University and industrial laboratories run small syntheses in jacketed glass vessels. Stirrer, clamp, oil hoses and thermometer often stand on separate supports and get in each other's way. We need one benchtop synthesis station that holds the vessel, stirs it from above, stirs small flasks magnetically, connects and drains the oil jacket, and reads the temperature. It must also hold a small funnel above the lid. Users change vessels several times a day, alone and without tools. Loose hose ends must not drip. One press must stop both stirrers without relying on software.

We sell from a catalogue. We machine and assemble in-house, and buy from foundries, moulders, extruders, sheet-metal, coating and electronics firms and parts distributors.

| Subject | Target or limit |
|---|---|
| Volume; works cost | 200 a year; below €2,000 |
| Standing area | 210 x 210 mm |
| Whole set parked, probe aside | 400 x 400 mm, 900 mm high |
| Mass | 12 kg |
| Stability | no tipping at 10° in any normal position (IEC 61010-1) |
| Filled vessel | 50 N; 140 mm across, reaching 250 mm below its flange |
| Vessel flange | DN100 flat, 138 mm; both rims together 15 to 18.6 mm |
| Force on lid seal | at least 600 N |
| Overhead stirring | 800 rpm, 0.125 N m, peak 0.27 N m |
| Stirrer shaft | 0.2 kg, in a seal guide with a grooved collar for a 34 mm bore and three lugs for 6 mm slots |
| Magnetic stirring | 1,200 rpm, 0.025 N m |
| Jacket oil | silicone, 1 bar, 120 °C; hoses M16 x 1, vessel arms M16 x 1.5 |
| Spill under vessel | 0.5 litre caught |
| Temperature | Pt100; circulator set by RS-232 |
| Mains | 110 to 240 V, C14 inlet, rated 100 W |

## Design

**A tall stand on a small base**

The vessel decides the layout. It reaches 250 mm below its flange and needs a drip bowl under it, so the clamp sits 410 mm above the bench. That puts 50 N high up on a base that may cover only 210 x 210 mm. Outriggers beyond that would steady it, but they break the footprint limit. I put the weight low instead: the floor of the base is a 9.53 mm steel plate, 178 x 171 mm before its cut-outs, or roughly 2 kg. The mass limit leaves at most about 3 kg for more ballast, so I also keep the loads close in.

The shell covers only 186 x 180 mm. On feet under it, the empty station would tip at 8 to 9° with the head bent far out. So the rear and left feet stand on three steel arms, 3 mm thick and screwed under the floor, which use the whole 210 x 210 mm. If the rear left foot alone carries everything, 140 N with a full vessel, its arm sees 140 N x 0.035 m = 4.9 N m at the floor's edge, or about 150 MPa. The steel yields at 235 MPa.

The pole stands at the rear left, 106 mm from the vessel's axis. The vessel loads its foot with 50 N x 0.106 m = 5.3 N m. Clamp, head and neck bring this to about 8 N m. An aluminium tube of 26 mm with a 4 mm wall sees about 8 MPa across its largest cross hole, so the tube is not the problem; tipping is. The clamp may therefore swing only 18° about the pole. A 5 mm pin through both pole walls meets the two sides of a notch in the clamp.

The shell is sand cast in A356. At 200 a year a die-casting tool would not pay, and a folded box would need separate bosses for pole, column and motor. Casting asks for draft of 1 to 2° and stock on the milled pads. The bowl is moulded in polypropylene and holds about 0.8 litre. A stainless cover under it, bedded in silicone, keeps spills out of the electronics.

**Closing glass with a known force**

A plain ring with a thumb screw would let each user choose the force on the glass. I use a hinged jaw and three grooved pads whose 20° flanks draw lid and vessel together. Two pads rock on pins in the jaw. The third stands on eight disc springs, which give about 380 N at 1.9 mm.

With the pads spaced as they are, each jaw pad carries 380 / (2 cos 40°) = 248 N. The radial forces add up to 876 N. With friction of 0.2 (11°), the seal gets 876 / 2 / tan 31° = about 730 N. The springs follow the seal as it sets.

The latch sees 380 x 84.7 / 161.4 = 200 N, from the two levers about the hinge. A swing bolt with an over-centre cam closes it by hand. The user sets a bronze nut once for the thickness of the rims. Body and jaw are milled from aluminium plate, because pockets, hinge and bolt line must agree and the volume is low. For the pads, PEEK would do, but the cost aim points to phenolic laminate, which also resists creep. Acetal serves for the collar under the clamp, also for its cost.

The accessory rod screws into the clamp, with a bought boss head and three-prong clamp for the funnel.

**Stirring from above without a stiff arm**

A rigid boom would have to line up with every lid. I let the lid do the aligning. The head's nose drops over the seal guide, whose three lugs enter slots in its wall. Taken at 18 mm radius, each lug takes 0.27 / (3 x 0.018) = 5 N at peak torque. The neck then carries only weight, so a bought steel gooseneck will do. The head's 0.9 kg at 106 mm asks 0.94 N m, and with the neck's own weight about 1.2 N m, or 1.4 N m with the shaft hung in it. The gooseneck holds 2 N m.

The bought gear motor gives 1,000 rpm and 0.106 N m. Driving directly, it is too weak. A spur pair of 32 and 40 teeth, module 0.8, gives 800 rpm and 0.1325 N m before losses. The pinion is stainless and the wheel acetal, so the pair runs dry. At peak the teeth carry 0.27 / 0.016 = 17 N. The spindle runs in two 6000 bearings above a lip seal. Three sprung balls click into the guide's groove and hold the 0.2 kg shaft.

The head parks by its red ring in an acetal arm on the pole, which keeps the set within 400 mm.

Under the bowl, a flat 0.025 N m motor turns two magnets directly. The deck is open to 64 mm over the 56 mm rotor, since aluminium there would brake it by eddy currents. The rotor clears the stainless cover by 1 mm.

**Hot oil and cables**

Hoses hung straight from the vessel's arms to the circulator would pull on the glass. Two aluminium manifolds on a column take that pull. The column is an extrusion, 75 x 24 mm, held between foot and cap by two M6 tie rods. One cheap die gives both the tie channels and a cavity for the manifold screws. Phenolic spacers 4 mm long slow the heat into it. The lower manifold has a drain screw on top and the upper a vent with a non-return valve, so the jacket can drain through a tube to a can set lower down. Both valves shut on metal cones, and FKM rings seal their stems. Off the vessel, the hose ends screw onto two blind studs with O-rings.

Nothing above the deck carries more than 24 V. The supply gives 4.2 A; the peaks of both motors, fan and logic add up to 3.75 A. The stop key latches: one press opens the switch in the motors' rail without software, and a second press by hand releases it. The processor then keeps the motors off. A momentary key would leave the stop to the processor as soon as the finger lifts. The stirrer cable goes through pole and gooseneck, and the swivel at the pole's top stops after 210° so that it cannot wind up. Two like-wired sockets in the deck take the pole and the temperature node. The node reads the Pt100 by four wires.

**Building and servicing it**

The shell first gets its sockets from above and the magnetic drive from below. The tray follows with supply, board and connector panel, its leads looped so that they plug in with the tray 100 mm out. The feet's arms are screwed under it, and column and manifolds go on next. The pole is built up on its own, with clamp, parking arm, neck and head, then plugs into its socket and is drawn down by a knurled collar. For service, plugs at the pole's top and under the barrel's lid let neck and head come off without soldering.

**Check against the brief**

- Standing area: met as drawn, 210 x 210 mm over the feet, the whole limit; the arms must still be shortened by their tolerance.
- Parked set: met, about 340 deep, 347 wide and 781 mm high.
- Mass: met by estimate, 9.1 kg; to be weighed.
- Stability: met by estimate. On feet under the shell I estimate just over 10° empty with the jaw open, and above 11° with a full vessel, but only 8 to 9° with no vessel and the head bent far out to the rear or left. The arms set the rear feet 24 mm further out, and the left feet 33 mm. With the centre of mass taken as high as 300 mm, 8° means that it lies 300 x tan 8° = 42 mm inside the feet; 24 mm more make 66 mm, or 12°. The head still belongs in its ring or on the vessel, and a hand must steady the pole while the neck is bent. All of this needs a tilt test.
- Vessel load and size: met. The longest vessel clears the bowl's rim by 27 mm, and the widest clears the column's cap by 11 mm.
- Flange range: met by the adjustable nut. From 15 to 18.6 mm the jaw opens about 22 mm at the bolt, and the nut can follow with about 5 mm of thread still engaged.
- Seal force: about 730 N, but it depends on friction and on the nut, which sets only in whole turns; to be tested. Under 600 N, stronger disc springs must go in.
- Overhead stirring: speed met. Torque to be tested, since only 0.0075 N m of the rating is left for gear losses and the lip seal's drag. Both must be worked out, and if they take more, the head needs a stronger gear motor. The peak asks 0.27 x 32 / 40 = 0.216 N m of the motor, which its maker must confirm.
- Stirrer shaft: met, since the nose has the guide's 34 mm bore and three 6 mm slots.
- Magnetic stirring: speed met by the motor's rating. Torque not met: the rated 0.025 N m leaves nothing for eddy drag in the stainless cover, so that drag must be worked out and a stronger motor chosen. The magnets' hold on a stirring bar is to be tested.
- Oil: pressure and 120 °C to be tested, above all the acetal arm beside a hot parked hose. Acetal lasts only to about 100 °C, so the arm must be aluminium unless the studs stay cooler.
- Draining: to be tested. The drain's outlet stands 243 mm above the bench, higher than the lower end of a long vessel, so the last oil must siphon out. If the siphon breaks, the drain must move below the vessel's end.
- Spill: met, about 0.8 litre.
- Temperature and circulator: met, with a Pt100 input and an RS-232 port.
- Vessel change: met without tools; only turning the clamp aside takes a key, for its lock screw.
- Funnel: met by the rod clamp, whose prongs take up to 65 mm.
- Loose hose ends: not met. Parked, they are shut by O-rings, still to be tested for drips. On the way to the studs nothing shuts them, so loose ends can still drip; they need self-closing couplings.
- Stop: met. One press cuts both motors without software, and the latching key keeps their rail open until someone unlatches it by hand. Neither stirrer has a brake, so both coast, for a time still to be measured.
- Mains: met, with about 45 W drawn from the 24 V supply at rated loads.
- Cost at 200 a year: not costed; parts and hours must be added up against €2,000 before release. The sand casting, the bought gooseneck, motors and rod clamp, and the laminate and acetal serve it.

design.py (build123d, millimetres) builds the pieces and their assembly, and ends with product, the parts list, where each made piece names the folder of its shop programs. Its other words: bodies: what moves as one, the first standing still; joins: how the copies of a body hold; joints: a tree, each at 0 in the pose drawn; stops: copies that meet at the end of a range; couples: gears, screws, belts and cables; followers: pushed along until they touch; springs: their two ends; cables: drawn only; order: each copy with the way it comes from, and how far; show: about six seconds of the product at work; beside: lies by the product; carries: the load of its use; yearly: how many are made in a year; spec: the ratings, loads, sizes and flows of such a product; drives: what moves each axis; tools: tool points with their payload. Part 1 of 5:

FILE: design.py
"""Benchtop synthesis system: stirring base, vessel clamp, overhead stirrer on a flexible neck, oil drain column and temperature node."""

import functools
import math

from build123d import *


# Base. The front is +x, the operator's left is -y.
BASE_L, BASE_W, BASE_Z, DECK = 186, 180, 5, 79
WALL, LEFT_WALL = 5, 8
END_LEAN, SIDE_DRAFT, REAR_R, FRONT_R, EDGE_R = 4.5, 1, 15, 10, 3
SLOPE_X = 90  # the sloping front, in rows of y, its height at SLOPE_X and its rise per mm
SLOPE_ROWS = [(-100, 78, 0.4), (-80, 66, 0.53), (-60, 59, 0.6), (-40, 58, 0.6), (-20, 58, 0.6), (0, 57.5, 0.6), (20, 55, 0.62), (40, 49, 0.66), (60, 40, 0.58),
              (80, 31, 0.46), (100, 24, 0.38)]
ARCH_W, ARCH_TOP, ARCH_R = 97, 52, 14
STEP_TOP, STEP_DEEP, STEP_R = 22, 3, 10
NOTCH_X, NOTCH_W, NOTCH_TOP, NOTCH_R = 64, 17, 13, 4
FOOT_SIDE = 19
FOOT_ARMS = [(-107.5, -110.5, 50), (-107.5, 80.5, -33), (83.5, -110.5, 105)]  # the rear and left feet, which stand outside the shell, and the bearing of each one's arm
FOOT_ARM_T, FOOT_ARM_R, FOOT_ARM_SCREWS = 3, 11.5, (44, 60)  # the inner end's radius, and the screws' distances from the foot
TRAY_T, TRAY_L, TRAY_Y, TRAY_PLAY = 9.53, 178, (-84, 87), 0.3  # a floor of steel plate, whose weight keeps the tall pole upright
TRAY_TOP = BASE_Z + TRAY_T
TRAY_POSTS = [(x, y) for x in (-83, 83) for y in (-45, 45)]
VESSEL = (5, 0)  # the axis of bowl, magnetic stirrer and vessel
SEAT_D, SEAT_DEEP, COVER_T, STIR_HOLE = 90, 1.6, 0.91, 64  # the bowl's seat, and the covered opening over the magnets
BOWL_TOP, BOWL_STEP, BOWL_DS, BOWL_WALL = 57, 24, (132, 137, 149, 156), 3
KNOB_SEAT, KNOB_TILT, KNOB_D, KNOB_H, KNOB_GAP, KNOB_SCREW_Z, KNOB_FACE = (68, 58, 60), 48, 38, 13, 1, 7, (31, 0.6)
CONE_TOP_D, CONE_FOOT, CONE_FOOT_D, CONE_SEAT_T = 41, (60, 58, 22), 60, 10
BEZEL_D, BEZEL_T, BEZEL_HOLES, ENCODER_BORE = 36, 3, [(0, -13.5), (0, 13.5)], 20
DISPLAY_AT, DISPLAY_TILT, WINDOW, LCD, WINDOW_SUNK = (74.5, -29, 67.3), 31, (20, 62, 2), (15, 56, 3), 0.6
KEY_AT, KEY_D = (74.5, 16, 64), 12
PANEL_T, PANEL_TOP, PANEL_START, PANEL_R, PANEL_BEND_R = 1.52, 70, (-54.5, -71.5), 50, 1.6
PANEL_RUN = (6.5, 48.5, 30, 3, 26, 15)  # rear wing, flat, degrees of the bow, flat, flat, front wing
PANEL_TAB, TAB_RELIEF, INLET_AT, USB_AT, USB_HOLE = (9, 13), 1.5, (-26, 35.5), (39, 29.5), (16, 18)
SERIAL_AT, SERIAL_M = (36, 45.5), 10  # the socket for circulator and computer, under the arch's crown
PANEL_STUD_AT = (-47.5, 58)  # the panel's own earth stud, above the arch
RIB_X, RIB_Z, RIB_W, PANEL_PLAY = (-46, -10), 64, 7, 0.3  # backs the panel's top
SUPPLY_AT, FAN_AT, INTAKE_AT = (-42, 34), (35, 62), (44, -22)  # the air passes well away from the mains wiring
BOARD_AT, BOARD, BOARD_HOLES, STANDOFF_L = (44, -9), (64, 100), [(x, y) for x in (-27, 27) for y in (-36, 45)], 5
BOARD_PLUGS = {"supply": (-25, -7), "pole": (-26, -22), "magnetic stirrer": (-25.5, 7), "node": (-26, 24), "fan": (-10, 44), "knob": (11, 44), "stop": (26, 22),
               "display": (26, -18), "serial": (16, -44)}
EARTH_AT, EARTH_POST, SUPPLY_SUNK, VENT, VENT_X, MESH_T, MESH_PITCH = (-62, -42), (-68, 0), 1, (20, 10), 13, 0.5, 2

# Magnetic stirrer
BRACKET_Z, BRACKET_T, BRACKET_SPAN, BRACKET_W = 58.5, 1.9, 84, 44
POST_Z = BRACKET_Z + BRACKET_T
FLAT_MOTOR_D, FLAT_MOTOR_H, FLAT_MOTOR_PCD, FLAT_SHAFT = 43, 13, 24, 4
ROTOR_Z, ROTOR_D, HUB_D, HUB_H, ROTOR_SCREW_Z = 70.5, 56, 14, 8.5, -5.3
MAGNET_D, MAGNET_H, MAGNET_SPAN, YOKE_T = 15, 5, 36, 1.9

# Sockets, pole and neck
POLE, NODE = (-74, -71), (-74, 71)
PAD_D, SOCKET_L, RING_M, SOCKET_H, SOCKET_NECK, RECESS_D, RECESS_DEEP = 30, 18, 36, 10, (29, 2.65), 25, 6.5
SOCKET_D, SOCKET_PLAY, SOCKET_GAP, SOCKET_ROOM_Z, SOCKET_WAY = 20, 0.03, 0.3, -11, 6.6
SOCKET_GROMMET = (SOCKET_WAY, 4.7, 14)  # lines the loom's way through boss and socket
SOCKET_SCREWS, SOCKET_SEAT, SOCKET_SPOT = (6.75, (0, 125, -125)), 22, (19.5, 1.5)  # from below, and uneven, so that a socket fits one way
INSERT_D, INSERT_FLANGE, PEG_R, PEG_D, PLUG_L, PLUG_NOSE = 13, (20, 1.2), 8.3, 2, 10, 3.5  # the connector inserts
SPIGOT_L, KEY_PIN_OUT = 6.2, 4.2  # the pole's foot enters first, then its key pin, and the contacts last
KEY_PIN_R, KEY_PIN_D, FOOT_FLANGE, FOOT_STEM, WIRING_TOP, CABLE_BUSH = 14.7, 2.5, (34, 4), 32, 17, (8, 4.5, 20)
POLE_SCREWS, POLE_SCREW_Z, POLE_SCREW_SUNK = (50, 180, -50), 5, 0.45  # under the collar, and uneven, so that the pole fits one way
RING_CORD, RING_DEEP = 1.5, 1.2  # every O-ring's cord and groove, for a squeeze of a fifth
COLLAR_D, COLLAR_Z, COLLAR_H = 42, 82, 20
POLE_D, POLE_WALL, POLE_TOP = 26, 4, 515
POLE_Z = DECK + SOCKET_H + FOOT_FLANGE[1]
SWIVEL_D, SWIVEL_L, SWIVEL_GROOVE, SWIVEL_T, SWIVEL_RISE, SWING = 18.2, 30, (13, -19), 1.9, 7, (-10, 200)
KEEPER_M, GROOVE_W, GROOVE_PLAY, GROOVE_CUTTER = 5, 5.2, 0.6, (16, 30)  # the play in degrees; the disc cutter, and the degrees that it keeps from the stops
PITCH, GOOSE_D, NECK_BORE, GOOSE_LIP, GOOSE_SLEEVE, GOOSE_M, GOOSE_STUD = 20, 15, 8, 2.8, 18, 12, 8  # the gooseneck and its end fittings
GROMMET = (NECK_BORE, 6, 20)  # lines the swivel's bore, and lets the cable turn in it
WRAP_R, WRAP_START, SKIRT_D, SKIRT_END, FLEX = 12.4, 5, 27.8, 18.5, 20
NECK_WAYS = [(48, 71), (46, 60), (34, 61), (30, 70), (19, 78), (-46, 83), (-109, 69), (-122, 51), (-135, 34), (-136, 15), (-136, -4), (-137, -23), (-140, -42),
             (-153, -60), (-175, -76), (143, -81)]  # bearing and climb of each length as parked; the last two reach the head

# Stirrer head, from the underside of its red ring, with +x toward the motor
PARK, HEAD_Z, HEAD_TURN = (-143, -109), 460, -53
MODULE, PINION_TEETH, WHEEL_TEETH, BACKLASH = 0.8, 32, 40, 0.06
OFFSET = MODULE * (PINION_TEETH + WHEEL_TEETH) / 2
NOSE_D, NOSE_L, RED_D, RED_H, RED_BORE, PILOT_D, PILOT_TOP = 54, 30, 59, 7, 50, 37, 13
CASE_TOP, FACET, GEAR_ROOF, PINION_ROOM = 30, (40, 39), 27.2, (30, 13.5)  # the facet starts at x and rises at an angle
BARREL_D, BARREL_H, BARREL_BORE = 52, 52, 34
LID_T, LID_RIM, LID_SPIGOT, LID_SCREW_R = 6, 2, 48, 20.7  # the barrel's lid
SEAT_RELIEF = 0.3  # under the lid's spigot and over the nose's step, so that each bears on its rim alone
LID_FLOOR = BARREL_H - LID_T - SEAT_RELIEF
LEAD_ROOM, LEAD_ROOM_W, LEAD_ROOM_Z = (140, 220), 13, 8  # beside the motor, for its plug and slack
BARREL_SCREWS, NOSE_SCREWS, BARREL_SCREW_Z, NOSE_SCREW_Z = (21.7, (50, 110, -110, -50)), (21.5, (75, 180, -75)), 20, -12
PLATE_D, PLATE_T, MOTOR_D, MOTOR_L, MOTOR_PCD, MOTOR_BOSS, MOTOR_SHAFT = 38, 3, 32, (15, 24), 24, 16, 6
PLATE_NIP = 0.1  # the barrel stands on the motor plate, and clamps it in the gear case
BEARING, BEARING_ZS, SEAL_Z, NOSE_ROOM = (10, 26, 8), (-9, 2), -17.4, (34, -19)  # bearing 6000
SPINDLE_END, GEAR_Z, GEAR_W, HUB_TOP, PINION_HUB, WHEEL_HUB, GEAR_SCREW_Z = 8, 13.5, 7, 13, 14, 20, 10
DOG_Z, DOG_D, DOG_T, DOG_PCD, DOG_SCREW = -25, 26, 5.5, 19, 120
LUG_SLOT, LUG_R, LUG_DEEP, CLICK_BEARING, CLICK_Z = 6, 21, 8, 95, -26  # the nose's hold on the vessel's seal guide
GLAND_X, GLAND_D, GLAND_H, BUTTON_X = -9, 27, 12, 14
GLAND_PILOT, GLAND_SCREWS, GLAND_STEM, GLAND_BORE, FERRULE_WAY = (11, 3), (10, (60, 180, -60)), 22, (15, 16), 7
BEIGE_D, BEIGE_H, FERRULE_D, FERRULE_H, END_CUP = 27.5, 21, 26, 7, 4.5
NECK_SCREW, NECK_SCREW_TIP = -90, 5.6  # the bearing of the set screw in the beige collar, and the radius that it reaches

# Parking arm, from the pole, with -x along the arm
ARM_Z, ARM_TURN, ARM_RING_D, ARM_X, ARM_Y, ARM_R, ARM_SLIT, ARM_SCREW_X = 441, 20, 82, (-77, 27), (-35, 20), 8, 5, 19.5
STUD_XS, STUD_OUT, STUD_DIP, STUD_D, STUD_FLATS, STUD_L = (-40, -1), 14, 52, 17, 15, 36
EYE_D, EYE_W, EYE_PLAIN = 12, 6, 8  # a DIN 444 M5 swing bolt's eye, and where its thread begins
STUD_RING = 9

# Vessel clamp, from the vessel's axis, as it stands swung aside
CLAMP_Z, CLAMP_H, CLAMP_AIM, CLAMP_R, BOSS_D, CLAMP_SWING = 410, 30, 24, 84, 33, (0, 18)
SWING_PIN, SWING_PIN_AT, SWING_NOTCH = (5, 30, 17.5), (-33, 3.5), (20, 7)  # size, length and reach; bearing and height; the notch's reach and depth
CLAMP_REACH = math.dist(POLE, VESSEL)
FLANGE_D, FLANGE_ROOM, FLANGE_H, CLAMP_LIP = 138, 141, 24.6, 124  # DN100 flat flanges
HINGE, LATCH, KNUCKLE_R, KNUCKLE_Z, SPLIT, PLATE_SPLIT, JAW_LIFT, JAW_OPEN = (86, -76), (83, 100), 15, 15, 116, 90, 0.4, 100
LOBES = [(*LATCH, 15), (80, 69, 13), (83, -17, 14)]  # radius, bearing, size
HANDLE_TIP, HANDLE_W, HANDLE_Z = 133, 26, (3, 15)
FLANGE_RIMS, FLANGE_BACK = 16.8, 20  # the clamp takes pairs of rims 1.8 thinner or thicker than this, with backs of this slope
VEE_H, VEE_RS, VEE_ROOT_R, VEE_BACK, VEE_SPAN, VEE_CORNER = 24.4, (62, 73.5), 2.5, (79, 82.5), 20, 3  # the pads: radii of lips and root, and of the back's ends and middle
BODY_VEE, JAW_VEES, VEE_SHIFT, VEE_PIN_R, VEE_PLAY = 204, (64, -16), 2.5, 78, 1.5  # with the jaw shut the pads stand VEE_SHIFT inward, on the thinnest rims
VEE_FLAT, VEE_SLOT, VEE_HOLE, VEE_SQUEEZE, VEE_TRAVEL = 81.5, (76, 7, 5, 3), (8.2, 4.5), 1.9, 2.1  # the sprung pad; its slot's place, length, width and depth
DISC, DISCS, DISC_FITTED, DISC_WASHER_T, GUIDE_HEAD_T, DISC_ROOM_W = (16, 8.2, 0.6), 8, 0.98, 1.6, 2, 23  # DIN 2093 B 16, 1.05 high when free
DRAW_R, DRAW_Z, DRAW_PIVOT = 77.3, 20.5, -11  # where the draw bolt's line passes the vessel's axis, square to the split, and its pin along that line
DRAW_L, DRAW_SEAT, DRAW_BACK, EYE_SLOT_W, DRAW_SLOT_W, DRAW_PIN_ENDS = 35, 23, 8, 8, 7.6, (-7, 5.7)
SLEEVE_D, SLEEVE_X, SLEEVE_THREAD, SLEEVE_BORE, SLEEVE_TAIL, SLEEVE_TURNS = 7, 8.5, 10, 5.2, 7, 34  # the draw nut
CAM_THROW, CAM_R, CAM_FILLET, CAM_OVER, CAM_PIN_D, CAM_OPEN = 10, 5.5, 2.5, 4, 3, 90  # shut, the cam lies CAM_OVER degrees past its dead centre
CAM_STRAIN = 0.04  # by which the shut cam strains bolt and seat
CHEEK_T, CHEEK_GAP, CAM_HANDLE = 2.5, 7.3, (45, 3)  # the handle's length, and its thickness at the tip
CAM_ROOM_W, CAM_FLOOR, CAM_SEAT_FOOT, CAM_SEAT_SPIGOT = 13.2, -15.8, 1.8, (8.03, 3.8)
BODY_SCREWS, JAW_SCREWS, JAW_STOP = [(77.3, bearing) for bearing in (126, 165, 235, 262)], [(77.3, -52), (77.3, 24), (86, 70)], (10, 230)
STOP_PIN_D, SLOT_W, JAW_LEAD, ROD_SPIGOT = 5, 5.6, 1, 12
RED_T, SHOE_RS, SHOE_SPAN, SHOE_BEARINGS, SHOE_HOLES = 3.04, (59, 71), 110, (220, 345), (66, (-45, 0, 45))
STOP_COLLAR_H, STOP_SCREWS, LOCK_Z = 10, (-45, 135), 15

# Accessory rod, and the boss head and clamp on it, from the rod, with +x along the stem
ROD, ROD_D, ROD_TOP = (-61, -31), 10, 781
ROD_FLATS, ROD_FLAT_Z, ROD_FLAT_H = 8, 4.5, 6.35  # for a spanner
STEM_Z, STEM_TURN, STEM_Y, STEM_X, CLAMP_STEM_D, PIVOT_X = 705, 8, -16, (-43, 79), 9.5, 88
HOOK_T, ROD_HOOK, STEM_HOOK = 13, (131, -12.5), (133, 12)  # where each screw points, and the middle of its hook
JAW_ANGLE, JAW_PUSH, LEVER_T, PRONG_GAP, PRONG = 15, 14, 5, 30, ((47, 0), (69, 0), (86, -11))

# Oil drain unit
COLUMN_X, COLUMN, COLUMN_R, COLUMN_Z, COLUMN_TOP, COLUMN_WALL, TIE_X, TIE_Y, TIE_L = -90, (24, 75), 4, 94, 386, 3, -91.5, 31, 325
COLUMN_SUNK, COLUMN_PLAY, COLUMN_LEAD = 2, 0.4, 0.4  # the pockets of foot and cap take an extrusion that is 0.3 over size
PAD_THREAD, BLOCK_THREAD = 12.5, 8.4  # depths
PAD_X, PAD_W, PAD_TOP, COLUMN_FOOT, CAP, CAP_EAR, CAP_T = (-87, -63), 76, 82, (-104, -64, 80), (-104, -76, 84), (-131, -2), 13
FOOT_SCREWS, FOOT_DOWELS, FOOT_SCREW_Z = [(-71, -30), (-71, 30), (-80, -12), (-80, 12)], [(-71, -17), (-71, 17)], 85.5
PORT_X, MANIFOLDS = -119, [(20, 360.5), (-11, 197)]  # y and z of the upper and the lower block's crossing
BLOCK_X, BLOCK_Y, BLOCK_H, BLOCK_SCREWS, PORT_M, PORT_L, OIL_BORE, WASHER_T = (-11, 13), (-23.5, 16.5), 48, [(-9.5, -16), (-9.5, 16)], 14, 10, 8, 1.5
SPOT_D, SPOT_DEEP = 18.5, 1  # the spot faces that centre the sealing rings
SPACER_L = COLUMN_X - COLUMN[0] / 2 - PORT_X - BLOCK_X[1]
POST_FLATS, POST_FLAT_Z, POST_FLAT_H = 16, 7.5, 9.525  # for a spanner, inside the column's cap
POST_D, POST_HOLE, POST_H, DRAIN_H, KNOB_PLAY = 18, 19.5, 105, 9, 0.5
DRAIN_KNOB, DRAIN_NECK, DRAIN_BARB = (14, 4.5), (8, 3.5), (10.5, 3.5)  # diameter and height
VALVE_DEEP, VALVE_SEAT, VALVE_BORE, VALVE_M, VALVE_THREAD, VENT_LIFT, VENT_KEEPER_Z, CHECK = 28, 4, 8, 10, 7.5, 2.5, 17, (5.5, 2, 7.5)  # the vent
DRAIN_SEAT, DRAIN_THREAD, DRAIN_LIFT, DRAIN_WAY, DRAIN_PIN_Z, DRAIN_PORT_Z, DRAIN_RING_Z = 7.5, 7, 2.5, 3.5, 3, 6.5, 12  # the drain
HOSE_D, NIPPLE_L, NUT_GRIP, CUFF_START, CUFF_END, COUPLING_L = 31, 18, 8, 22, 82, 73
UPPER_HOSE = [(-131, -146, 340), (-139, -192, 306), (-117, -226, 283), (-82, -231, 295)]
LOWER_HOSE = [(-116, -178, 196), (-94, -222, 203), (-55, -241, 234), (-30, -232, 284)]

# Temperature node, its blanking cap and the probe
NODE_D, NODE_H, NODE_CAP_H = 24.9, 86, 9
NODE_BORE, NODE_FLOOR, NODE_BOARD, NODE_RING_Z, TAIL_PITCH = 21, 56, (12.6, 52), 3.4, 2.4
TETHER_T, TETHER_BEND_X, TETHER_R, TETHER_DROP, TETHER_W, BLANK_D, BLANK_H, BLANK_RING_Z = 2, -14, 2, 49, 25, 26, 10, 7.5
PROBE_TIP, PROBE_AIM, PROBE_L, PROBE_D, ADAPTER_AT, ADAPTER_D, PROBE_PLUG_H = (-265, 154), 5, 365, 7, 265, 28, 34

COARSE = {3: 0.5, 4: 0.7, 5: 0.8, 6: 1, 10: 1.5}
CLEAR = {3: 3.4, 4: 4.5, 5: 5.5, 6: 6.6}
COUNTERBORE_M3 = 6.5  # DIN 974-1
PRESS = {2: 1.98, 2.5: 2.48, 3: 2.98, 4: 3.97, 5: 4.97, 5.5: 5.48, 8: 7.97}  # reamed holes for m6 pins
UP, DOWN = (Align.CENTER, Align.CENTER, Align.MIN), (Align.CENTER, Align.CENTER, Align.MAX)


# Places

def polar(r, bearing, z=0):
    return Vector(r * math.cos(math.radians(bearing)), r * math.sin(math.radians(bearing)), z)


def way(bearing, climb=0):
    return polar(math.cos(math.radians(climb)), bearing, math.sin(math.radians(climb)))


def facing(point, direction, across=None):
    """A place at a point, with its +z along a direction."""
    return Location(Plane(origin=Vector(point), z_dir=Vector(direction), x_dir=across))


def under(*point):
    return facing(point, (0, 0, -1), (1, 0, 0))


def radial(r, bearing, z):
    return facing(polar(r, bearing, z), way(bearing))


def axis_of(place):
    return Plane(place).z_dir


def neck_joints():
    """The points about which the neck bends, from the pole to the head."""
    points = [Vector(*POLE, POLE_TOP + SWIVEL_RISE + PITCH)]
    for bearing, climb in NECK_WAYS:
        points.append(points[-1] + way(bearing, climb) * PITCH)
    last = (AT_GLAND * Pos(0, 0, GLAND_H + BEIGE_H + FERRULE_H + END_CUP)).position
    chord = last - points[-1]
    lead = way(*NECK_WAYS[-1]) - Vector(0, 0, -1)
    aside = (lead - chord.normalized() * lead.dot(chord.normalized())).normalized()
    return [*points, points[-1] + chord / 2 + aside * math.sqrt(PITCH**2 - chord.length**2 / 4), last]


AT_KNOB = Pos(KNOB_SEAT) * Rot(0, KNOB_TILT, 0)
AT_ENCODER = AT_KNOB * Pos(0, 0, -BEZEL_T)
AT_DISPLAY = Pos(DISPLAY_AT) * Rot(0, DISPLAY_TILT, 0) * Pos(0, 0, -WINDOW_SUNK - WINDOW[2])
AT_KEY = Pos(KEY_AT) * Rot(0, DISPLAY_TILT, 0)
AT_SUPPLY = Pos(*SUPPLY_AT, TRAY_TOP) * Rot(0, 0, -90)
AT_BOARD = Pos(*BOARD_AT, TRAY_TOP + STANDOFF_L)
AT_INLET = Pos(INLET_AT[0], PANEL_START[1], INLET_AT[1]) * Rot(90, 0, 0)
AT_ROTOR = Pos(*VESSEL, ROTOR_Z)
AT_SOCKETS = [Pos(*POLE, DECK), Pos(*NODE, DECK)]
AT_NODE = Pos(*NODE, DECK + SOCKET_H - RECESS_DEEP)
AT_SWIVEL = Pos(*POLE, POLE_TOP)
AT_HEAD = Pos(*PARK, HEAD_Z) * Rot(0, 0, HEAD_TURN)
AT_BARREL = AT_HEAD * Pos(OFFSET, 0, CASE_TOP + PLATE_NIP)
AT_MOTOR = AT_HEAD * Pos(OFFSET, 0, CASE_TOP + PLATE_T / 2)
AT_GLAND = AT_BARREL * Pos(GLAND_X, 0, BARREL_H)
AT_FERRULE = AT_GLAND * under(0, 0, GLAND_H + BEIGE_H + FERRULE_H)
AT_BUTTON = AT_BARREL * Pos(BUTTON_X, 0, BARREL_H)
AT_PINION = AT_HEAD * Pos(OFFSET, 0, GEAR_Z + 0.5)
AT_WHEEL = AT_HEAD * Pos(0, 0, GEAR_Z) * Rot(0, 0, 180 / WHEEL_TEETH)
AT_DOG = AT_HEAD * Pos(0, 0, DOG_Z) * Rot(0, 0, DOG_SCREW)
AT_ARM = Pos(*POLE, ARM_Z) * Rot(0, 0, ARM_TURN)
ARM_T = HEAD_Z - ARM_Z
AT_EYES = [AT_ARM * Pos(x, ARM_Y[0] - STUD_OUT, ARM_T / 2) for x in STUD_XS]
AT_STUDS = [eye * Rot(90 + STUD_DIP, 0, 0) for eye in AT_EYES]
AT_CLAMP = Pos(Vector(POLE) + polar(CLAMP_REACH, CLAMP_AIM, CLAMP_Z))
AT_JAW = AT_CLAMP * Pos(0, 0, JAW_LIFT)
AT_DRAW = Pos(polar(DRAW_R, SPLIT, DRAW_Z)) * Rot(0, 0, SPLIT - 90) * Pos(DRAW_PIVOT, 0, 0)  # in the clamp, with +x along the bolt
CLAMP_POLE = -polar(CLAMP_REACH, CLAMP_AIM)
AT_BOSS = Pos(*ROD, STEM_Z) * Rot(0, 0, STEM_TURN)
AT_PIVOT = AT_BOSS * Pos(PIVOT_X, STEM_Y, 0)
AT_JAWS = [AT_PIVOT * Rot(180, 0, 0) * Rot(0, 0, JAW_ANGLE), AT_PIVOT * Rot(0, 0, JAW_ANGLE)]  # the fork and the single jaw
HOOKS = [Pos(0, 0, ROD_HOOK[1]) * Rot(0, 0, ROD_HOOK[0]), Location(Plane((STEM_HOOK[1], STEM_Y, 0), x_dir=(0, *tuple(way(STEM_HOOK[0]))[:2]), z_dir=(-1, 0, 0)))]
AT_BLOCKS = [Pos(PORT_X, y, z) for y, z in MANIFOLDS]
BLOCK_PORTS = [Pos(0, 0, BLOCK_H / 2), under(0, 0, -BLOCK_H / 2), facing((0, BLOCK_Y[0], 0), (0, -1, 0))]
SHOULDERS = [port * Pos(0, 0, WASHER_T - SPOT_DEEP) for port in BLOCK_PORTS]
AT_VALVES = [block * SHOULDERS[0] for block in AT_BLOCKS]
AT_SEATS = [AT_VALVES[0] * Pos(0, 0, POST_H - VALVE_DEEP), AT_BLOCKS[1] * Pos(0, 0, DRAIN_SEAT)]
AT_NIPPLES = [block * shoulder for block in AT_BLOCKS for shoulder in SHOULDERS[:0:-1]]
HOSE_ENDS = [(nipple * Pos(0, 0, NIPPLE_L - NUT_GRIP), stud * Pos(0, 0, COUPLING_L - NUT_GRIP)) for nipple, stud in zip(AT_NIPPLES[::2], AT_STUDS)]
BALLS = neck_joints()
AT_LINKS = [facing(a, b - a) for a, b in zip(BALLS, BALLS[1:])]
AT_CUP = under(*BALLS[-1])
TETHER_HANG = Pos(TETHER_BEND_X, 0, -TETHER_R) * Rot(0, END_LEAN - 90, 0) * Pos(0, 0, TETHER_R)  # the hanging part, with -x down along it
PROBE_RISE = math.degrees(math.atan((ADAPTER_D - PROBE_D) / 2 / ADAPTER_AT))
AT_PROBE = facing((*PROBE_TIP, PROBE_D / 2), way(PROBE_AIM, PROBE_RISE))


# Features that many pieces have. A hole runs along -z from each place.

def lathe_section(*points):
    """Half of a round piece's section, from (diameter, z); a third number breaks that corner, or rounds it if negative."""
    with BuildSketch() as section:
        Polygon(*[(p[0] / 2, p[1]) for p in points], align=None)
        for d, z, size in (p for p in points if len(p) == 3):
            corner = section.vertices().sort_by_distance((d / 2, z, 0))[0]
            chamfer(corner, size) if size > 0 else fillet(corner, -size)
    return Plane.XZ * section.sketch


def stud(m, pitch, shoulder, end):
    """A male thread's outline from its shoulder to its end: relief, thread and lead."""
    s, root, relief = math.copysign(1, end - shoulder), round(m - 1.45 * pitch, 1), 1.5 * pitch + 0.1
    return [(root, shoulder), (root, shoulder + s * relief), (m, shoulder + s * relief), (m, end, round(0.7 * pitch, 1))]


def ring_groove(d, bore, z):
    """An O-ring's groove in a round of d that goes into a bore, from below upward."""
    root = bore - 2 * RING_DEEP
    return [(d, z - 1), (root, z - 1), (root, z + 1), (d, z + 1)]


def hole(d, depth, *places, point=False):
    with Locations(*places):
        Cylinder(d / 2, depth, align=DOWN, mode=Mode.SUBTRACT)
        if point:
            with Locations((0, 0, -depth)):
                Cone(0, d / 2, 0.3 * d, align=DOWN, mode=Mode.SUBTRACT)


def tapped(m, depth, *places, pitch=None):
    """A blind thread, drilled three pitches deeper."""
    pitch = pitch or COARSE[m]
    hole(m, depth, *places)
    hole(m - pitch, depth + 3 * pitch, *places, point=True)


def countersunk(m, depth, *places, sunk=0):
    hole(CLEAR[m], depth, *places)
    with Locations(*places):
        Cone(0.5 * m, 1.12 * m + 0.05 + sunk, 0.62 * m + 0.05 + sunk, align=DOWN, mode=Mode.SUBTRACT)


def round_bar(d, z0, z1, mode=Mode.ADD):
    with Locations((0, 0, z0)):
        Cylinder(d / 2, z1 - z0, align=UP, mode=mode)


def hexagon(af, z0, z1, mode=Mode.ADD):
    extrude(Pos(0, 0, z0) * Face(Wire.make_polygon([polar(af / math.sqrt(3), 60 * k) for k in range(6)])), z1 - z0, mode=mode)


def sector(first, last, r=300):
    return Face(Wire.make_polygon([Vector(), *(polar(r, first + (last - first) * k / 4) for k in range(5))]))


def hollow_corners(sketch):
    """The corners of an outline that point inward, where a cutter leaves its radius."""
    face, found = sketch.faces()[0], []
    for corner in face.outer_wire().vertices():
        around = [face.is_inside(Vector(corner) + polar(0.05, 15 * k + 4)) for k in range(24)]
        if sum(around) > 13:
            found.append(corner)
    return found


def arc_about(centre, r, first, last):
    return Edge.make_three_point_arc(*[centre + polar(r, first + k * (last - first)) for k in (0, 0.5, 1)])


def wrapped(first, second):
    """The outline that a band takes round two circles, each (centre, radius)."""
    (a, ra), (b, rb) = first, second
    aim, lean = math.degrees(math.atan2(b.Y - a.Y, b.X - a.X)), math.degrees(math.acos((ra - rb) / (b - a).length))
    p = [a + polar(ra, aim + lean), a + polar(ra, aim - lean), b + polar(rb, aim - lean), b + polar(rb, aim + lean)]
    return Face(Wire([Edge.make_three_point_arc(p[0], a - polar(ra, aim), p[1]), Edge.make_line(p[1], p[2]), Edge.make_three_point_arc(p[2], b + polar(rb, aim), p[3]),
                      Edge.make_line(p[3], p[0])]))


def gear_outline(teeth):
    """Involute teeth of 20 degrees, the first on +x."""
    pitch_r = MODULE * teeth / 2
    base, root, tip = pitch_r * math.cos(math.radians(20)), pitch_r - 1.25 * MODULE, pitch_r + MODULE
    involute = lambda r: math.tan(math.acos(min(base / r, 1))) - math.acos(min(base / r, 1))
    half = lambda r: math.degrees((math.pi * MODULE / 2 - BACKLASH) / 2 / pitch_r + involute(pitch_r) - involute(r))
    edges = []
    for middle, following in ((360 * k / teeth, 360 * (k + 1) / teeth) for k in range(teeth)):
        rising, falling = ([polar(r, middle + side * half(r)) for r in (root, pitch_r, tip)] for side in (-1, 1))
        edges += [Edge.make_three_point_arc(*rising), Edge.make_line(rising[2], falling[2]), Edge.make_three_point_arc(*falling[::-1]),
                  Edge.make_line(falling[0], polar(root, following - half(root)))]
    return Face(Wire(edges))


# Units as sold

SUPPLY_L = 95  # length
SUPPLY_W = 62  # width
SUPPLY_H = 30  # height
SUPPLY_HOLES = [(x, y) for x in (-37, 37) for y in (-22, 22)]  # threaded holes in the base
SUPPLY_THREAD = 3  # their thread
SUPPLY_SCREW_IN = 2  # how deep a screw may enter the base
SUPPLY_ENDS = 5  # screw terminals
SUPPLY_PITCH = 9.5  # terminals, centre to centre
SUPPLY_STEP = 17  # length of the terminals' end
SUPPLY_VENTS = [8, 6]  # ventilation holes along and across
SUPPLY_VENT_X = -8.5  # middle of the ventilation holes


def make_power_supply():
    edge = SUPPLY_L / 2 - SUPPLY_STEP  # the cover ends here, the terminals begin
    side = -SUPPLY_W / 2 + 3 + SUPPLY_ENDS * SUPPLY_PITCH / 2  # middle of the terminals
    low = Align.CENTER, Align.CENTER, Align.MIN
    with BuildPart() as supply:
        with Locations((-SUPPLY_STEP / 2, 0, 0)):
            Box(SUPPLY_L - SUPPLY_STEP, SUPPLY_W, SUPPLY_H, align=low)
        Box(SUPPLY_L, SUPPLY_W, 1.5, align=low)
        with Locations((edge + SUPPLY_STEP / 2 - 1, side, 0)):
            Box(SUPPLY_STEP - 2, SUPPLY_ENDS * SUPPLY_PITCH + 1.5, SUPPLY_H - 13, align=low)
        with Locations(*[(edge + SUPPLY_STEP / 2 - 1, side + (k - SUPPLY_ENDS / 2) * SUPPLY_PITCH, 0) for k in range(SUPPLY_ENDS + 1)]):
            Box(SUPPLY_STEP - 2, 1.5, SUPPLY_H - 5, align=low)
        with Locations(*[(edge + SUPPLY_STEP / 2, side + (k + 0.5 - SUPPLY_ENDS / 2) * SUPPLY_PITCH, SUPPLY_H - 13) for k in range(SUPPLY_ENDS)]):
            Cylinder(SUPPLY_PITCH * 0.35, 2.5, align=low)  # terminal screws
        with Locations(*[(edge + SUPPLY_STEP / 2, side + (k + 0.5 - SUPPLY_ENDS / 2) * SUPPLY_PITCH, SUPPLY_H - 10.5) for k in range(SUPPLY_ENDS)]):
            Box(SUPPLY_PITCH * 0.6, 1, 1.6, mode=Mode.SUBTRACT)
        with Locations(Location((edge, SUPPLY_W / 2 - 5, SUPPLY_H / 2), (0, 90, 0))):
            Cylinder(2.5, 4, align=low)  # trims the output voltage
        with Locations((SUPPLY_VENT_X, 0, SUPPLY_H)):
            with GridLocations(8, 8, *SUPPLY_VENTS):
                Cylinder(2.5, 2, mode=Mode.SUBTRACT)
        with Locations(*[(x, y, 0) for x, y in SUPPLY_HOLES]):
            Cylinder(SUPPLY_THREAD / 2, SUPPLY_SCREW_IN, align=low, mode=Mode.SUBTRACT)
    return supply.part


def make_terminal_cover():
    edge = SUPPLY_L / 2 - SUPPLY_STEP
    with BuildPart() as cover:
        with Locations((edge + 0.3, -SUPPLY_W / 2 + 3 + SUPPLY_ENDS * SUPPLY_PITCH / 2, SUPPLY_H - 0.5)):
            Box(SUPPLY_STEP - 0.3, SUPPLY_ENDS * SUPPLY_PITCH + 1.5, 1.2, align=(Align.MIN, Align.CENTER, Align.MAX))
        with Locations((SUPPLY_L / 2, -SUPPLY_W / 2 + 3 + SUPPLY_ENDS * SUPPLY_PITCH / 2, SUPPLY_H - 0.5)):
            Box(1.2, SUPPLY_ENDS * SUPPLY_PITCH + 1.5, 7, align=(Align.MAX, Align.CENTER, Align.MAX))
    return cover.part


INLET_H = 51.5  # overall height
INLET_CORE = 31  # width of the flange
INLET_T = 3  # flange thickness
INLET_CUT_W = 27.5  # cut-out width
INLET_CUT_H = 47.5  # cut-out height
INLET_CUT_R = 2  # largest corner radius of the cut-out
INLET_CLIPS = [-1, 1]  # sides with a snap, -1 and 1
INLET_PANEL = 1.5  # panel thickness
INLET_Y = -13.5  # middle of the inlet from the middle of the cut-out
INLET_FUSE_Y = [0.3]  # middle of the fuse drawer
INLET_SWITCH_Y = 14  # middle of the switch
INLET_TILT = 9  # the rocker's tilt to either side
INLET_BEHIND = 24  # depth of the body behind the panel's outside
INLET_TAB = 4.8  # tab width, 0.8 thick
INLET_TAB_L = 8  # tab length


def make_mains_inlet():
    floor = INLET_T - 16.5  # the pins stand on it
    with BuildPart() as inlet:
        with BuildSketch():
            RectangleRounded(INLET_CORE, INLET_H, 2)
        extrude(amount=INLET_T)
        with BuildSketch():
            RectangleRounded(INLET_CUT_W - 0.4, INLET_CUT_H - 0.4, INLET_CUT_R + 0.3)
        extrude(amount=-INLET_BEHIND)
        with BuildSketch(Plane.XY.offset(INLET_T)):
            with Locations((0, INLET_Y)):
                Polygon((-12.3, -8.3), (12.3, -8.3), (12.3, 3.3), (7.3, 8.3), (-7.3, 8.3), (-12.3, 3.3), align=None)
        extrude(amount=-16.5, mode=Mode.SUBTRACT)
        with Locations((-7, INLET_Y - 2, floor - 0.5), (7, INLET_Y - 2, floor - 0.5), (0, INLET_Y + 2, floor - 0.5)):
            Box(2, 4, 15.5, align=(Align.CENTER, Align.CENTER, Align.MIN))
        with Locations((-7, INLET_Y - 2, -INLET_BEHIND), (7, INLET_Y - 2, -INLET_BEHIND), (0, INLET_Y + 2, -INLET_BEHIND),
                       *[(x, INLET_SWITCH_Y + y, -INLET_BEHIND) for x in (-4, 4) for y in (-3.5, 3.5)]):
            Box(0.8, INLET_TAB, 2 * INLET_TAB_L)
        with Locations((0, INLET_SWITCH_Y, INLET_T)):
            Box(19.2, 13, 18, mode=Mode.SUBTRACT)  # the rocker's well
        for side in INLET_CLIPS:  # snaps that spring out behind the panel
            with BuildSketch(Plane.XZ):
                Polygon((side * (INLET_CUT_W / 2 - 0.5), -INLET_PANEL - 0.1), (side * (INLET_CUT_W / 2 + 1), -INLET_PANEL - 0.1),
                        (side * (INLET_CUT_W / 2 - 0.5), -INLET_PANEL - 7), align=None)
            extrude(amount=4, both=True)
        for y in INLET_FUSE_Y:
            with BuildSketch(Plane.XY.offset(INLET_T)):
                with Locations((0, y)):
                    Rectangle(24, 8)
                    Rectangle(23, 7, mode=Mode.SUBTRACT)
                with Locations((0, y - 3)):
                    Rectangle(7, 2)  # notch to pull the drawer out
            extrude(amount=-1.5, mode=Mode.SUBTRACT)
    return inlet.part


def make_mains_rocker():
    with BuildPart() as rocker:
        with BuildSketch(Plane.XZ):
            Polygon((-8.8, 3.2), (0, 1.8), (8.8, 3.2), (8.2, -3), (-8.2, -3), align=None)
        extrude(amount=6.3, both=True)
    return rocker.part.moved(Location((0, INLET_SWITCH_Y, INLET_T - 1), (0, -INLET_TILT, 0)))


FAN_S = 40  # side of the square frame
FAN_T = 10  # depth of the frame
FAN_P = 32  # pitch of the four screw holes
FAN_HOLE = 3.5  # screw hole
FAN_FL = 5  # thickness of each of the two flanges
FAN_BORE = 37.4  # air duct's inner diameter
FAN_HUB = 21  # rotor hub's diameter
FAN_BLADES = 7  # blades
FAN_ARMS = 3  # struts that hold the motor
FAN_ARM = 2  # depth of the struts
FAN_WIRE = 1.2  # lead's outer diameter


def make_fan_frame():
    with BuildPart() as frame:
        with BuildSketch(Plane.XY, Plane.XY.offset(FAN_T - FAN_FL)):
            RectangleRounded(FAN_S, FAN_S, (FAN_S - FAN_P) * 0.42)
        extrude(amount=FAN_FL)
        with Locations((0, 0, FAN_T / 2)):
            Cylinder(FAN_S / 2 - 0.2, FAN_T)
            Cylinder(FAN_BORE / 2, FAN_T, mode=Mode.SUBTRACT)
        with Locations((0, 0, FAN_ARM / 2)):
            Cylinder(FAN_HUB / 2, FAN_ARM)  # motor's base, with the circuit board inside
        reach = (FAN_BORE + 1 - FAN_HUB) / 2 + 1
        for k in range(FAN_ARMS):
            with Locations(Location((0, 0, 0), (0, 0, 360 / FAN_ARMS * k - 90)) * Location((FAN_HUB / 2 - 1 + reach / 2, 0, FAN_ARM / 2))):
                Box(reach, 2 * FAN_WIRE + 1.4, FAN_ARM)
        with Locations(*[(x, y, FAN_T / 2) for x in (-FAN_P / 2, FAN_P / 2) for y in (-FAN_P / 2, FAN_P / 2)]):
            Cylinder(FAN_HOLE / 2, FAN_T, mode=Mode.SUBTRACT)
        with Locations((0, -FAN_HUB / 2 + 1 - FAN_S / 2, FAN_WIRE / 2)):
            Box(2 * FAN_WIRE + 0.1, FAN_S, FAN_WIRE + 0.1, mode=Mode.SUBTRACT)  # the leads' channel, out through the flange
    return frame.part


def make_fan_rotor():
    low, high = FAN_ARM + 0.4, FAN_T - 0.5
    tall, tip = high - low - 0.8, FAN_BORE / 2 - 0.012 * FAN_S - 0.1
    with BuildPart() as blade:
        for r, lean in ((FAN_HUB / 2 - 0.6, 48), (tip + 2, 28)):
            c, s = math.cos(math.radians(lean)), math.sin(math.radians(lean))
            half = tall / s / 2 * 0.94
            with BuildSketch(Plane((r, 0, (low + high) / 2), (0, c, s), (1, 0, 0))):
                with BuildLine():
                    ThreePointArc((-half, 0), (0, half * 0.14 + 0.5 + FAN_S / 150), (half, 0))
                    ThreePointArc((half, 0), (0, half * 0.14), (-half, 0))
                make_face()
        loft()
        with Locations((0, 0, (low + high) / 2)):
            Cylinder(tip, high - low, mode=Mode.INTERSECT)
    with BuildPart() as rotor:
        with Locations((0, 0, (low + high) / 2)):
            Cylinder(FAN_HUB / 2, high - low)
        fillet(rotor.edges().group_by(Axis.Z)[-1], FAN_HUB * 0.04)
        for k in range(FAN_BLADES):
            add(blade.part.rotate(Axis.Z, 360 / FAN_BLADES * k))
    return rotor.part


ENCODER_W = 12  # body width
ENCODER_DEEP = 13.2  # body length, across the rows of pins
ENCODER_H = 6.5  # from the board to the seat behind the panel
ENCODER_BUSH = 7  # bush's thread, 0.75 pitch
ENCODER_BUSH_L = 5  # bush's length
ENCODER_SHAFT = 6  # shaft's diameter
ENCODER_SHAFT_L = 15  # shaft's end above the seat
ENCODER_FLAT = 4.5  # shaft across its flat
ENCODER_FLAT_L = 7  # flat's length
ENCODER_PINS = [(-2.5, -7.5), (0, -7.5), (2.5, -7.5), (-2.5, 7), (2.5, 7)]  # pins' places: A, C, B, then the switch's two
ENCODER_LUG = 5.6  # holding lugs' distance from the axis, along x


def make_encoder():
    down = (Align.CENTER, Align.CENTER, Align.MAX)
    with BuildPart() as body:
        Box(ENCODER_W - 0.8, ENCODER_DEEP, ENCODER_H, align=down)
        chamfer(body.edges().filter_by(Axis.Z), 0.8)
        Box(ENCODER_W, 9, 1, align=down)  # the steel frame, folded down at both sides
        with Locations(*[(s * (ENCODER_W / 2 - 0.3), 0, 0) for s in (-1, 1)]):
            Box(0.6, 5, ENCODER_H - 1, align=down)
        with Locations(*[(s * ENCODER_LUG, 0, -ENCODER_H + 2) for s in (-1, 1)]):
            Box(0.6, 2.1, 5, align=down)  # lugs through the board
        for x, y in ENCODER_PINS:
            side = math.copysign(1, y)
            with Locations((x, y - side * 1.3, -ENCODER_H + 1.5)):
                Box(0.8, 3, 0.4)
            with Locations((x, y, -ENCODER_H + 1.7)):
                Box(0.8, 0.4, 5.2, align=down)
        Cylinder(ENCODER_BUSH / 2, ENCODER_BUSH_L, align=(Align.CENTER, Align.CENTER, Align.MIN))
        chamfer(body.edges().group_by(Axis.Z)[-1], 0.4)
        with Locations((0, 0, -3)):
            Cylinder(2.55, ENCODER_BUSH_L + 3, align=(Align.CENTER, Align.CENTER, Align.MIN), mode=Mode.SUBTRACT)
    return body.part


def make_encoder_shaft():
    up, shoulder = (Align.CENTER, Align.CENTER, Align.MIN), ENCODER_BUSH_L + 0.55
    with BuildPart() as shaft:
        with Locations((0, 0, -2.4)):
            Cylinder(2.5, shoulder + 3, align=up)  # the neck that runs in the bush
        with Locations((0, 0, shoulder)):
            Cylinder(ENCODER_SHAFT / 2, ENCODER_SHAFT_L - shoulder, align=up)
        chamfer(shaft.edges().group_by(Axis.Z)[-1], 0.5)
        with Locations((0, ENCODER_FLAT - ENCODER_SHAFT / 2, ENCODER_SHAFT_L - ENCODER_FLAT_L)):
            Box(ENCODER_SHAFT, ENCODER_SHAFT, ENCODER_FLAT_L, align=(Align.CENTER, Align.MIN, Align.MIN), mode=Mode.SUBTRACT)
    return shaft.part


PLUNGER_D = 4  # thread, M
PLUNGER_L = 9  # body length, without the nose
PLUNGER_NOSE = 2.5  # ball diameter
PLUNGER_S = 0.8  # stroke; the nose stands out as far
PLUNGER_SLOT = 0.6  # screwdriver slot's width
PLUNGER_DEEP = 0.7  # depth of the slot


def make_click_plunger():
    r = PLUNGER_NOSE / 2
    lip = 0.12 * r
    mouth = math.sqrt(r * r - max(0, r - PLUNGER_S - lip) ** 2) + 0.02
    with BuildPart() as body:
        with Locations((0, 0, -PLUNGER_L / 2)):
            Cylinder(PLUNGER_D / 2, PLUNGER_L)
        chamfer(body.edges().filter_by(GeomType.CIRCLE), 0.08 * PLUNGER_D)
        with Locations((0, 0, -lip / 2)):
            Cylinder(mouth, lip, mode=Mode.SUBTRACT)  # rolled in, keeps the ball
        with Locations((0, 0, -lip - 0.3 * PLUNGER_L)):
            Cylinder(r + 0.05, 0.6 * PLUNGER_L, mode=Mode.SUBTRACT)  # room for the spring
        with Locations((0, 0, PLUNGER_DEEP / 2 - PLUNGER_L)):
            Box(2 * PLUNGER_D, PLUNGER_SLOT, PLUNGER_DEEP, mode=Mode.SUBTRACT)
    return body.part


def make_click_ball():
    with BuildPart() as ball:
        with Locations((0, 0, PLUNGER_S - PLUNGER_NOSE / 2)):
            Sphere(PLUNGER_NOSE / 2)
    return ball.part


CIRCLIP_T = 1.2  # ring thickness
CIRCLIP_LUG = 4.7  # height of the lugs, across the ring
CIRCLIP_B = 2.8  # ring's width opposite the gap
CIRCLIP_HOLE = 2  # plier holes
CIRCLIP_GROOVE = 27.2  # groove diameter
CIRCLIP_GAP = 5.3  # gap between the lugs, fitted


def make_circlip():
    outer = CIRCLIP_GROOVE / 2  # it presses on the groove's floor
    reach, across = outer - CIRCLIP_LUG + CIRCLIP_HOLE, CIRCLIP_GAP / 2 + CIRCLIP_HOLE  # a plier hole from the middle of the ring, and of the gap
    turn = math.asin(across / reach)
    with BuildPart() as ring:
        with BuildSketch() as flat:
            Circle(outer + CIRCLIP_B)
            with Locations((0, -0.2 * CIRCLIP_B)):
                Circle(outer - 0.8 * CIRCLIP_B, mode=Mode.SUBTRACT)  # off centre: the ring thins towards its lugs
            with Locations(Location((0, 0, 0), (0, 0, math.degrees(turn)))):
                with Locations((-CIRCLIP_GAP / 4, -outer)):
                    Rectangle(2 * CIRCLIP_HOLE + CIRCLIP_GAP / 2, 2 * CIRCLIP_LUG)
            mirror(about=Plane.YZ)
            Circle(outer, mode=Mode.INTERSECT)
            Rectangle(CIRCLIP_GAP, 2 * outer, align=(Align.CENTER, Align.MAX), mode=Mode.SUBTRACT)
            fillet(flat.vertices(), 0.2 * CIRCLIP_B)
            with Locations(*[(side * across, -reach * math.cos(turn)) for side in (-1, 1)]):
                Circle(CIRCLIP_HOLE / 2, mode=Mode.SUBTRACT)  # for the pliers
        extrude(amount=CIRCLIP_T)
    return ring.part


WAVE_WASHER_OD = 25.6  # outer diameter
WAVE_WASHER_ID = 21.4  # inner diameter
WAVE_WASHER_T = 0.3  # sheet thickness
WAVE_WASHER_HIGH = 1.4  # working height, as drawn


def wave_washer_rim(radius):
    turns = [math.radians(10 * i) for i in range(36)]
    wave = (WAVE_WASHER_HIGH - WAVE_WASHER_T) / 2
    return Edge.make_spline([(radius * math.cos(a), radius * math.sin(a), wave + wave * math.cos(3 * a)) for a in turns], periodic=True)


def make_wave_washer():
    with BuildPart() as washer:
        sheet = Face.make_surface_from_curves(wave_washer_rim(WAVE_WASHER_ID / 2), wave_washer_rim(WAVE_WASHER_OD / 2))  # the waved underside
        extrude(sheet, amount=WAVE_WASHER_T, dir=(0, 0, 1))
    return washer.part


SEAL_D = 10  # shaft diameter
SEAL_OD = 22  # outer diameter, of the housing's bore
SEAL_W = 7  # width


def make_spindle_seal():
    r, h, w = SEAL_D / 2, (SEAL_OD - SEAL_D) / 2, SEAL_W  # h is the room between shaft and housing
    ring = [(0.93, 0), (1, 0.1), (1, 0.9), (0.93, 1), (0.76, 1), (0.72, 0.95), (0.72, 0.28)]
    # the lip touches the shaft at 0.72 of the width: steep (45 deg) on the oil side, shallow (25 deg) on the air side
    lip = [(0.3, 0.28), (0.25, 0.42), (0.3, 0.56), (0.3, 0.76), (0.36, 0.8), (0.36, 0.88), (0.3, 0.95), (0.23, 0.95), (0, 0.72), (0.205, 0.28), (0.22, 0)]
    with BuildPart() as seal:
        with BuildSketch(Plane.XZ):
            with BuildLine():
                Polyline(*[(r + a * h, b * w) for a, b in ring], *[(r + a * w, b * w) for a, b in lip], close=True)
            make_face()
            with Locations((r + 0.34 * w, 0.66 * w)):
                Circle(0.07 * w)  # the garter spring, in its groove, a little to the air side of the edge
        revolve(axis=Axis.Z)
    return seal.part


KEY_BARREL = 12  # barrel thread, major diameter
KEY_HEAD = 14  # head diameter
KEY_HEAD_H = 1.5  # head height
KEY_BUTTON = 9  # button diameter
KEY_RAISE = 0.3  # how far the button stands above the head
KEY_TRAVEL = 1.5  # button travel
KEY_THREAD_L = 12  # threaded length behind the panel's front
KEY_DEPTH = 18  # depth behind the panel's front, without the tabs
KEY_TABS = [[-2.5, 0], [2.5, 0]]  # tabs' places, x and y
KEY_TAB_L = 5  # tab length

def make_stop_switch():
    with BuildPart() as body:
        with Locations((0, 0, KEY_HEAD_H / 2)):
            Cylinder(KEY_HEAD / 2, KEY_HEAD_H)
        chamfer(body.edges().sort_by(Axis.Z)[-1], 0.8)
        with Locations((0, 0, -KEY_THREAD_L / 2)):
            Cylinder(KEY_BARREL / 2, KEY_THREAD_L)
        with Locations((0, 0, -KEY_DEPTH / 2)):
            Cylinder(KEY_BARREL / 2 - 1, KEY_DEPTH)  # plastic switch block
        with Locations(*[(x, y, -KEY_DEPTH - KEY_TAB_L / 2) for x, y in KEY_TABS]):
            Box(0.5, 2.2, KEY_TAB_L)
        with Locations(*[Location((x, y, -KEY_DEPTH - KEY_TAB_L + 2), (0, 90, 0)) for x, y in KEY_TABS]):
            Cylinder(0.6, 1, mode=Mode.SUBTRACT)
        with Locations((0, 0, KEY_HEAD_H - 2.6 - KEY_TRAVEL)):
            Cylinder(KEY_BUTTON / 2 + 0.1, 9, align=(Align.CENTER, Align.CENTER, Align.MIN), mode=Mode.SUBTRACT)
    return body.part


def make_stop_button():
    with BuildPart() as button:
        with Locations((0, 0, KEY_HEAD_H - 2.5)):
            Cylinder(KEY_BUTTON / 2, 2.5 + KEY_RAISE, align=(Align.CENTER, Align.CENTER, Align.MIN))
        fillet(button.edges().sort_by(Axis.Z)[-1], 0.25)
    return button.part


BUSH_BORE = 8  # shaft diameter
BUSH_OD = 10  # housing bore
BUSH_L = 9.5  # length in all, flange included
BUSH_FLANGE = 15  # flange diameter
BUSH_T = 1  # flange thickness
BUSH_CH = 0.6  # length of the lead-in outside


def make_hinge_bush():
    with BuildPart() as bush:
        with Locations((0, 0, BUSH_T - BUSH_L)):
            Cylinder(BUSH_OD / 2, BUSH_L, align=(Align.CENTER, Align.CENTER, Align.MIN))
        chamfer(bush.edges().filter_by(GeomType.CIRCLE).sort_by(Axis.Z)[0], BUSH_CH, BUSH_CH * math.tan(math.radians(20)),
                reference=bush.faces().filter_by(GeomType.CYLINDER)[0])
        Cylinder(BUSH_FLANGE / 2, BUSH_T, align=(Align.CENTER, Align.CENTER, Align.MIN))
        Cylinder(BUSH_BORE / 2, 3 * BUSH_L, mode=Mode.SUBTRACT)
        rims = bush.edges().filter_by(GeomType.CIRCLE)
        fillet(rims.group_by(Axis.Z)[-1].sort_by(SortBy.RADIUS)[0], 0.9 * BUSH_T)  # the strip's bend
    return bush.part


def make_vent_mesh():  # the weave is drawn as a flat grid
    with BuildPart() as mesh:
        with BuildSketch():
            RectangleRounded(FAN_S, FAN_S, 3)
            with Locations(*[p for p in GridLocations(MESH_PITCH, MESH_PITCH, 18, 18) if p.position.length < FAN_BORE / 2 - 1]):
                Rectangle(MESH_PITCH - MESH_T, MESH_PITCH - MESH_T, mode=Mode.SUBTRACT)
            with GridLocations(FAN_P, FAN_P, 2, 2):
                Circle(FAN_HOLE / 2, mode=Mode.SUBTRACT)
        extrude(amount=MESH_T)
    return mesh.part


SERIAL_TAIL = 15  # behind the panel's front


def make_serial_socket():
    """An M8 socket to IEC 61076-2-104."""
    with BuildPart() as socket:
        revolve(lathe_section((0, -SERIAL_TAIL), (5.4, -SERIAL_TAIL), (5.4, -12), (SERIAL_M, -12, 0.4), (SERIAL_M, 0), (13, 0), (13, 3, 0.4), (8, 3), (8, -4), (5.4, -4),
                              (5.4, 2.5), (0, 2.5)), Axis.Z)
        hole(0.8, 6, *[polar(1.7, 60 * k, 2.5) for k in range(6)])
    return socket.part


# Base

HANGING_POSTS = [(VESSEL[0], -BRACKET_SPAN / 2), (VESSEL[0], BRACKET_SPAN / 2), EARTH_POST]
SOCKET_HOLES = [polar(SOCKET_SCREWS[0], bearing) for bearing in SOCKET_SCREWS[1]]
RIB_FACE = PANEL_START[1] + PANEL_T + PANEL_PLAY


def base_block(end=0, left=0, right=0):
    """The shell's outer block, or with walls the room in it."""
    lean, draft = math.tan(math.radians(END_LEAN)), math.tan(math.radians(SIDE_DRAFT))
    low, high = BASE_Z - 6, DECK - end
    with BuildPart() as block:
        with BuildSketch(Plane.XZ) as side:
            Polygon(*[(s * (BASE_L / 2 - end - (z - BASE_Z) * lean), z) for s, z in ((-1, low), (1, low), (1, high), (-1, high))], align=None)
            fillet(side.vertices().group_by(Axis.Y)[-1].sort_by(Axis.X)[0], REAR_R - end)
        extrude(amount=BASE_W, both=True)
        with BuildSketch(Plane.YZ):
            Polygon(*[(s * (BASE_W / 2 - wall - (z - BASE_Z) * draft), z) for s, wall,
                      z in ((-1, left, low - 1), (1, right, low - 1), (1, right, DECK + 1), (-1, left, DECK + 1))], align=None)
        extrude(amount=BASE_L, both=True, mode=Mode.INTERSECT)
    return block.part


def above_slope(drop=0):
    return Solid.make_loft([Wire.make_polygon([(-110, y, z - drop + rise * (SLOPE_X + 110)), (110, y, z - drop + rise * (SLOPE_X - 110)), (110, y, 250), (-110, y, 250)])
                            for y, z, rise in SLOPE_ROWS])


def knob_cone(inset=0):
    """The cone that the knob stands on, or with a wall the room in it."""
    top = AT_KNOB * Pos(2, 0, -CONE_SEAT_T) * Wire.make_circle(ENCODER_BORE / 2 + 3) if inset else AT_KNOB * Wire.make_circle(CONE_TOP_D / 2)
    return Solid.make_loft([Pos(CONE_FOOT) * Pos(-inset / 2, 0, 0) * Wire.make_circle(CONE_FOOT_D / 2 - inset), top])


def drafted_post(at, d, free_end, root):
    """A cast post or pad that widens by 2 degrees from its free end to its root."""
    return Solid.make_cone(d / 2, d / 2 + 0.035 * abs(root - free_end), abs(root - free_end), Plane((*at, free_end), z_dir=(0, 0, root - free_end)))


def drafted_pad(x0, x1, width, free_end, root, y=0, r=4):
    grow = 0.035 * abs(root - free_end)
    rims = [Wire.make_rect(abs(x1 - x0) + 2 * g, width + 2 * g) for g in (0, grow)]
    return Solid.make_loft([Pos((x0 + x1) / 2, y, z) * rim.fillet_2d(r + g, rim.vertices()) for rim, g, z in zip(rims, (0, grow), (free_end, root))], ruled=True)


@functools.cache
def shell_skin(stock=0):
    """The shell's outside, with stock on the pads that are milled."""
    with BuildPart() as skin:
        add(base_block())
        add(above_slope(), mode=Mode.SUBTRACT)
        fillet([e for e in skin.edges() if e.geom_type == GeomType.BSPLINE and abs(e.center().Y) < 80], FRONT_R)  # where the slope meets deck and front
        fillet([e for e in skin.edges() if e.center().Z > 0 and abs(abs(e.center().Y) - 89.3) < 1], EDGE_R - 1)
        add(knob_cone())
        add([drafted_post(at, PAD_D, DECK + stock, DECK - 46) for at in (POLE, NODE)])
        add(drafted_pad(*PAD_X, PAD_W, PAD_TOP + stock, DECK - 20))
    return skin.part


@functools.cache
def shell_room(stock=0):
    """The room in the shell, round its bosses and posts"""
    with BuildPart() as room:
        add(base_block(WALL, LEFT_WALL, WALL))
        add(above_slope(1.25 * WALL), mode=Mode.SUBTRACT)
        fillet([e for e in room.edges() if e.geom_type == GeomType.BSPLINE and abs(e.center().Y) < 75], FRONT_R - WALL + 1)
        fillet([e for e in room.edges() if e.center().Z > 0 and abs(e.center().Y) > 80], EDGE_R)
        add(knob_cone(WALL + 1))
        seat = AT_KNOB * Pos(0, 0, -CONE_SEAT_T)
        add(Solid.make_loft([seat * Wire.make_circle(CONE_TOP_D / 2), Pos(0, 0, 30) * seat * Wire.make_circle(CONE_TOP_D / 2 + 2)]), mode=Mode.SUBTRACT)
        add([drafted_pad(x + PAD_D / 2, x - 2 * PAD_D, 2 * PAD_D, DECK - SOCKET_SEAT - SOCKET_SPOT[1], DECK + 1, y + math.copysign(PAD_D / 2, y), PAD_D / 2)
             for x, y in (POLE, NODE)], mode=Mode.SUBTRACT)
        add(drafted_pad(PAD_X[0] - 8, PAD_X[1], PAD_W, PAD_TOP - 18, DECK + 1), mode=Mode.SUBTRACT)
        add([drafted_pad(x - math.copysign(6, x), 1.3 * x, 12, TRAY_TOP - stock, DECK + 1, y, 5.5) for x, y in TRAY_POSTS], mode=Mode.SUBTRACT)
        add([drafted_post(at, 11, POST_Z - stock, DECK + 1) for at in HANGING_POSTS], mode=Mode.SUBTRACT)
        add(drafted_pad(*RIB_X, RIB_W, RIB_Z, DECK + 1, RIB_FACE + RIB_W / 2 - 1.5, 3), mode=Mode.SUBTRACT)
    return room.part


def tray_outline(play=0):
    with BuildSketch() as outline:
        with Locations((0, sum(TRAY_Y) / 2)):
            RectangleRounded(TRAY_L + 2 * play, TRAY_Y[1] - TRAY_Y[0] + 2 * play, 5 + play)
    return outline.sketch


def side_cuts():
    """What is milled from the left side, as outlines in x and z: the arch with the notches, and the step."""
    with BuildSketch() as openings:
        RectangleRounded(ARCH_W, 2 * ARCH_TOP, ARCH_R)
        with Locations((-NOTCH_X, 0), (NOTCH_X, 0)):
            RectangleRounded(NOTCH_W, 2 * NOTCH_TOP, NOTCH_R)
    with BuildSketch() as step:
        Rectangle(BASE_L + 20, 2 * (STEP_TOP + STEP_R))
        with Locations(*[(s * (ARCH_W / 2 + 40), STEP_TOP + 20) for s in (-1, 1)]):
            RectangleRounded(80, 40, STEP_R, mode=Mode.SUBTRACT)
    return openings.sketch, step.sketch
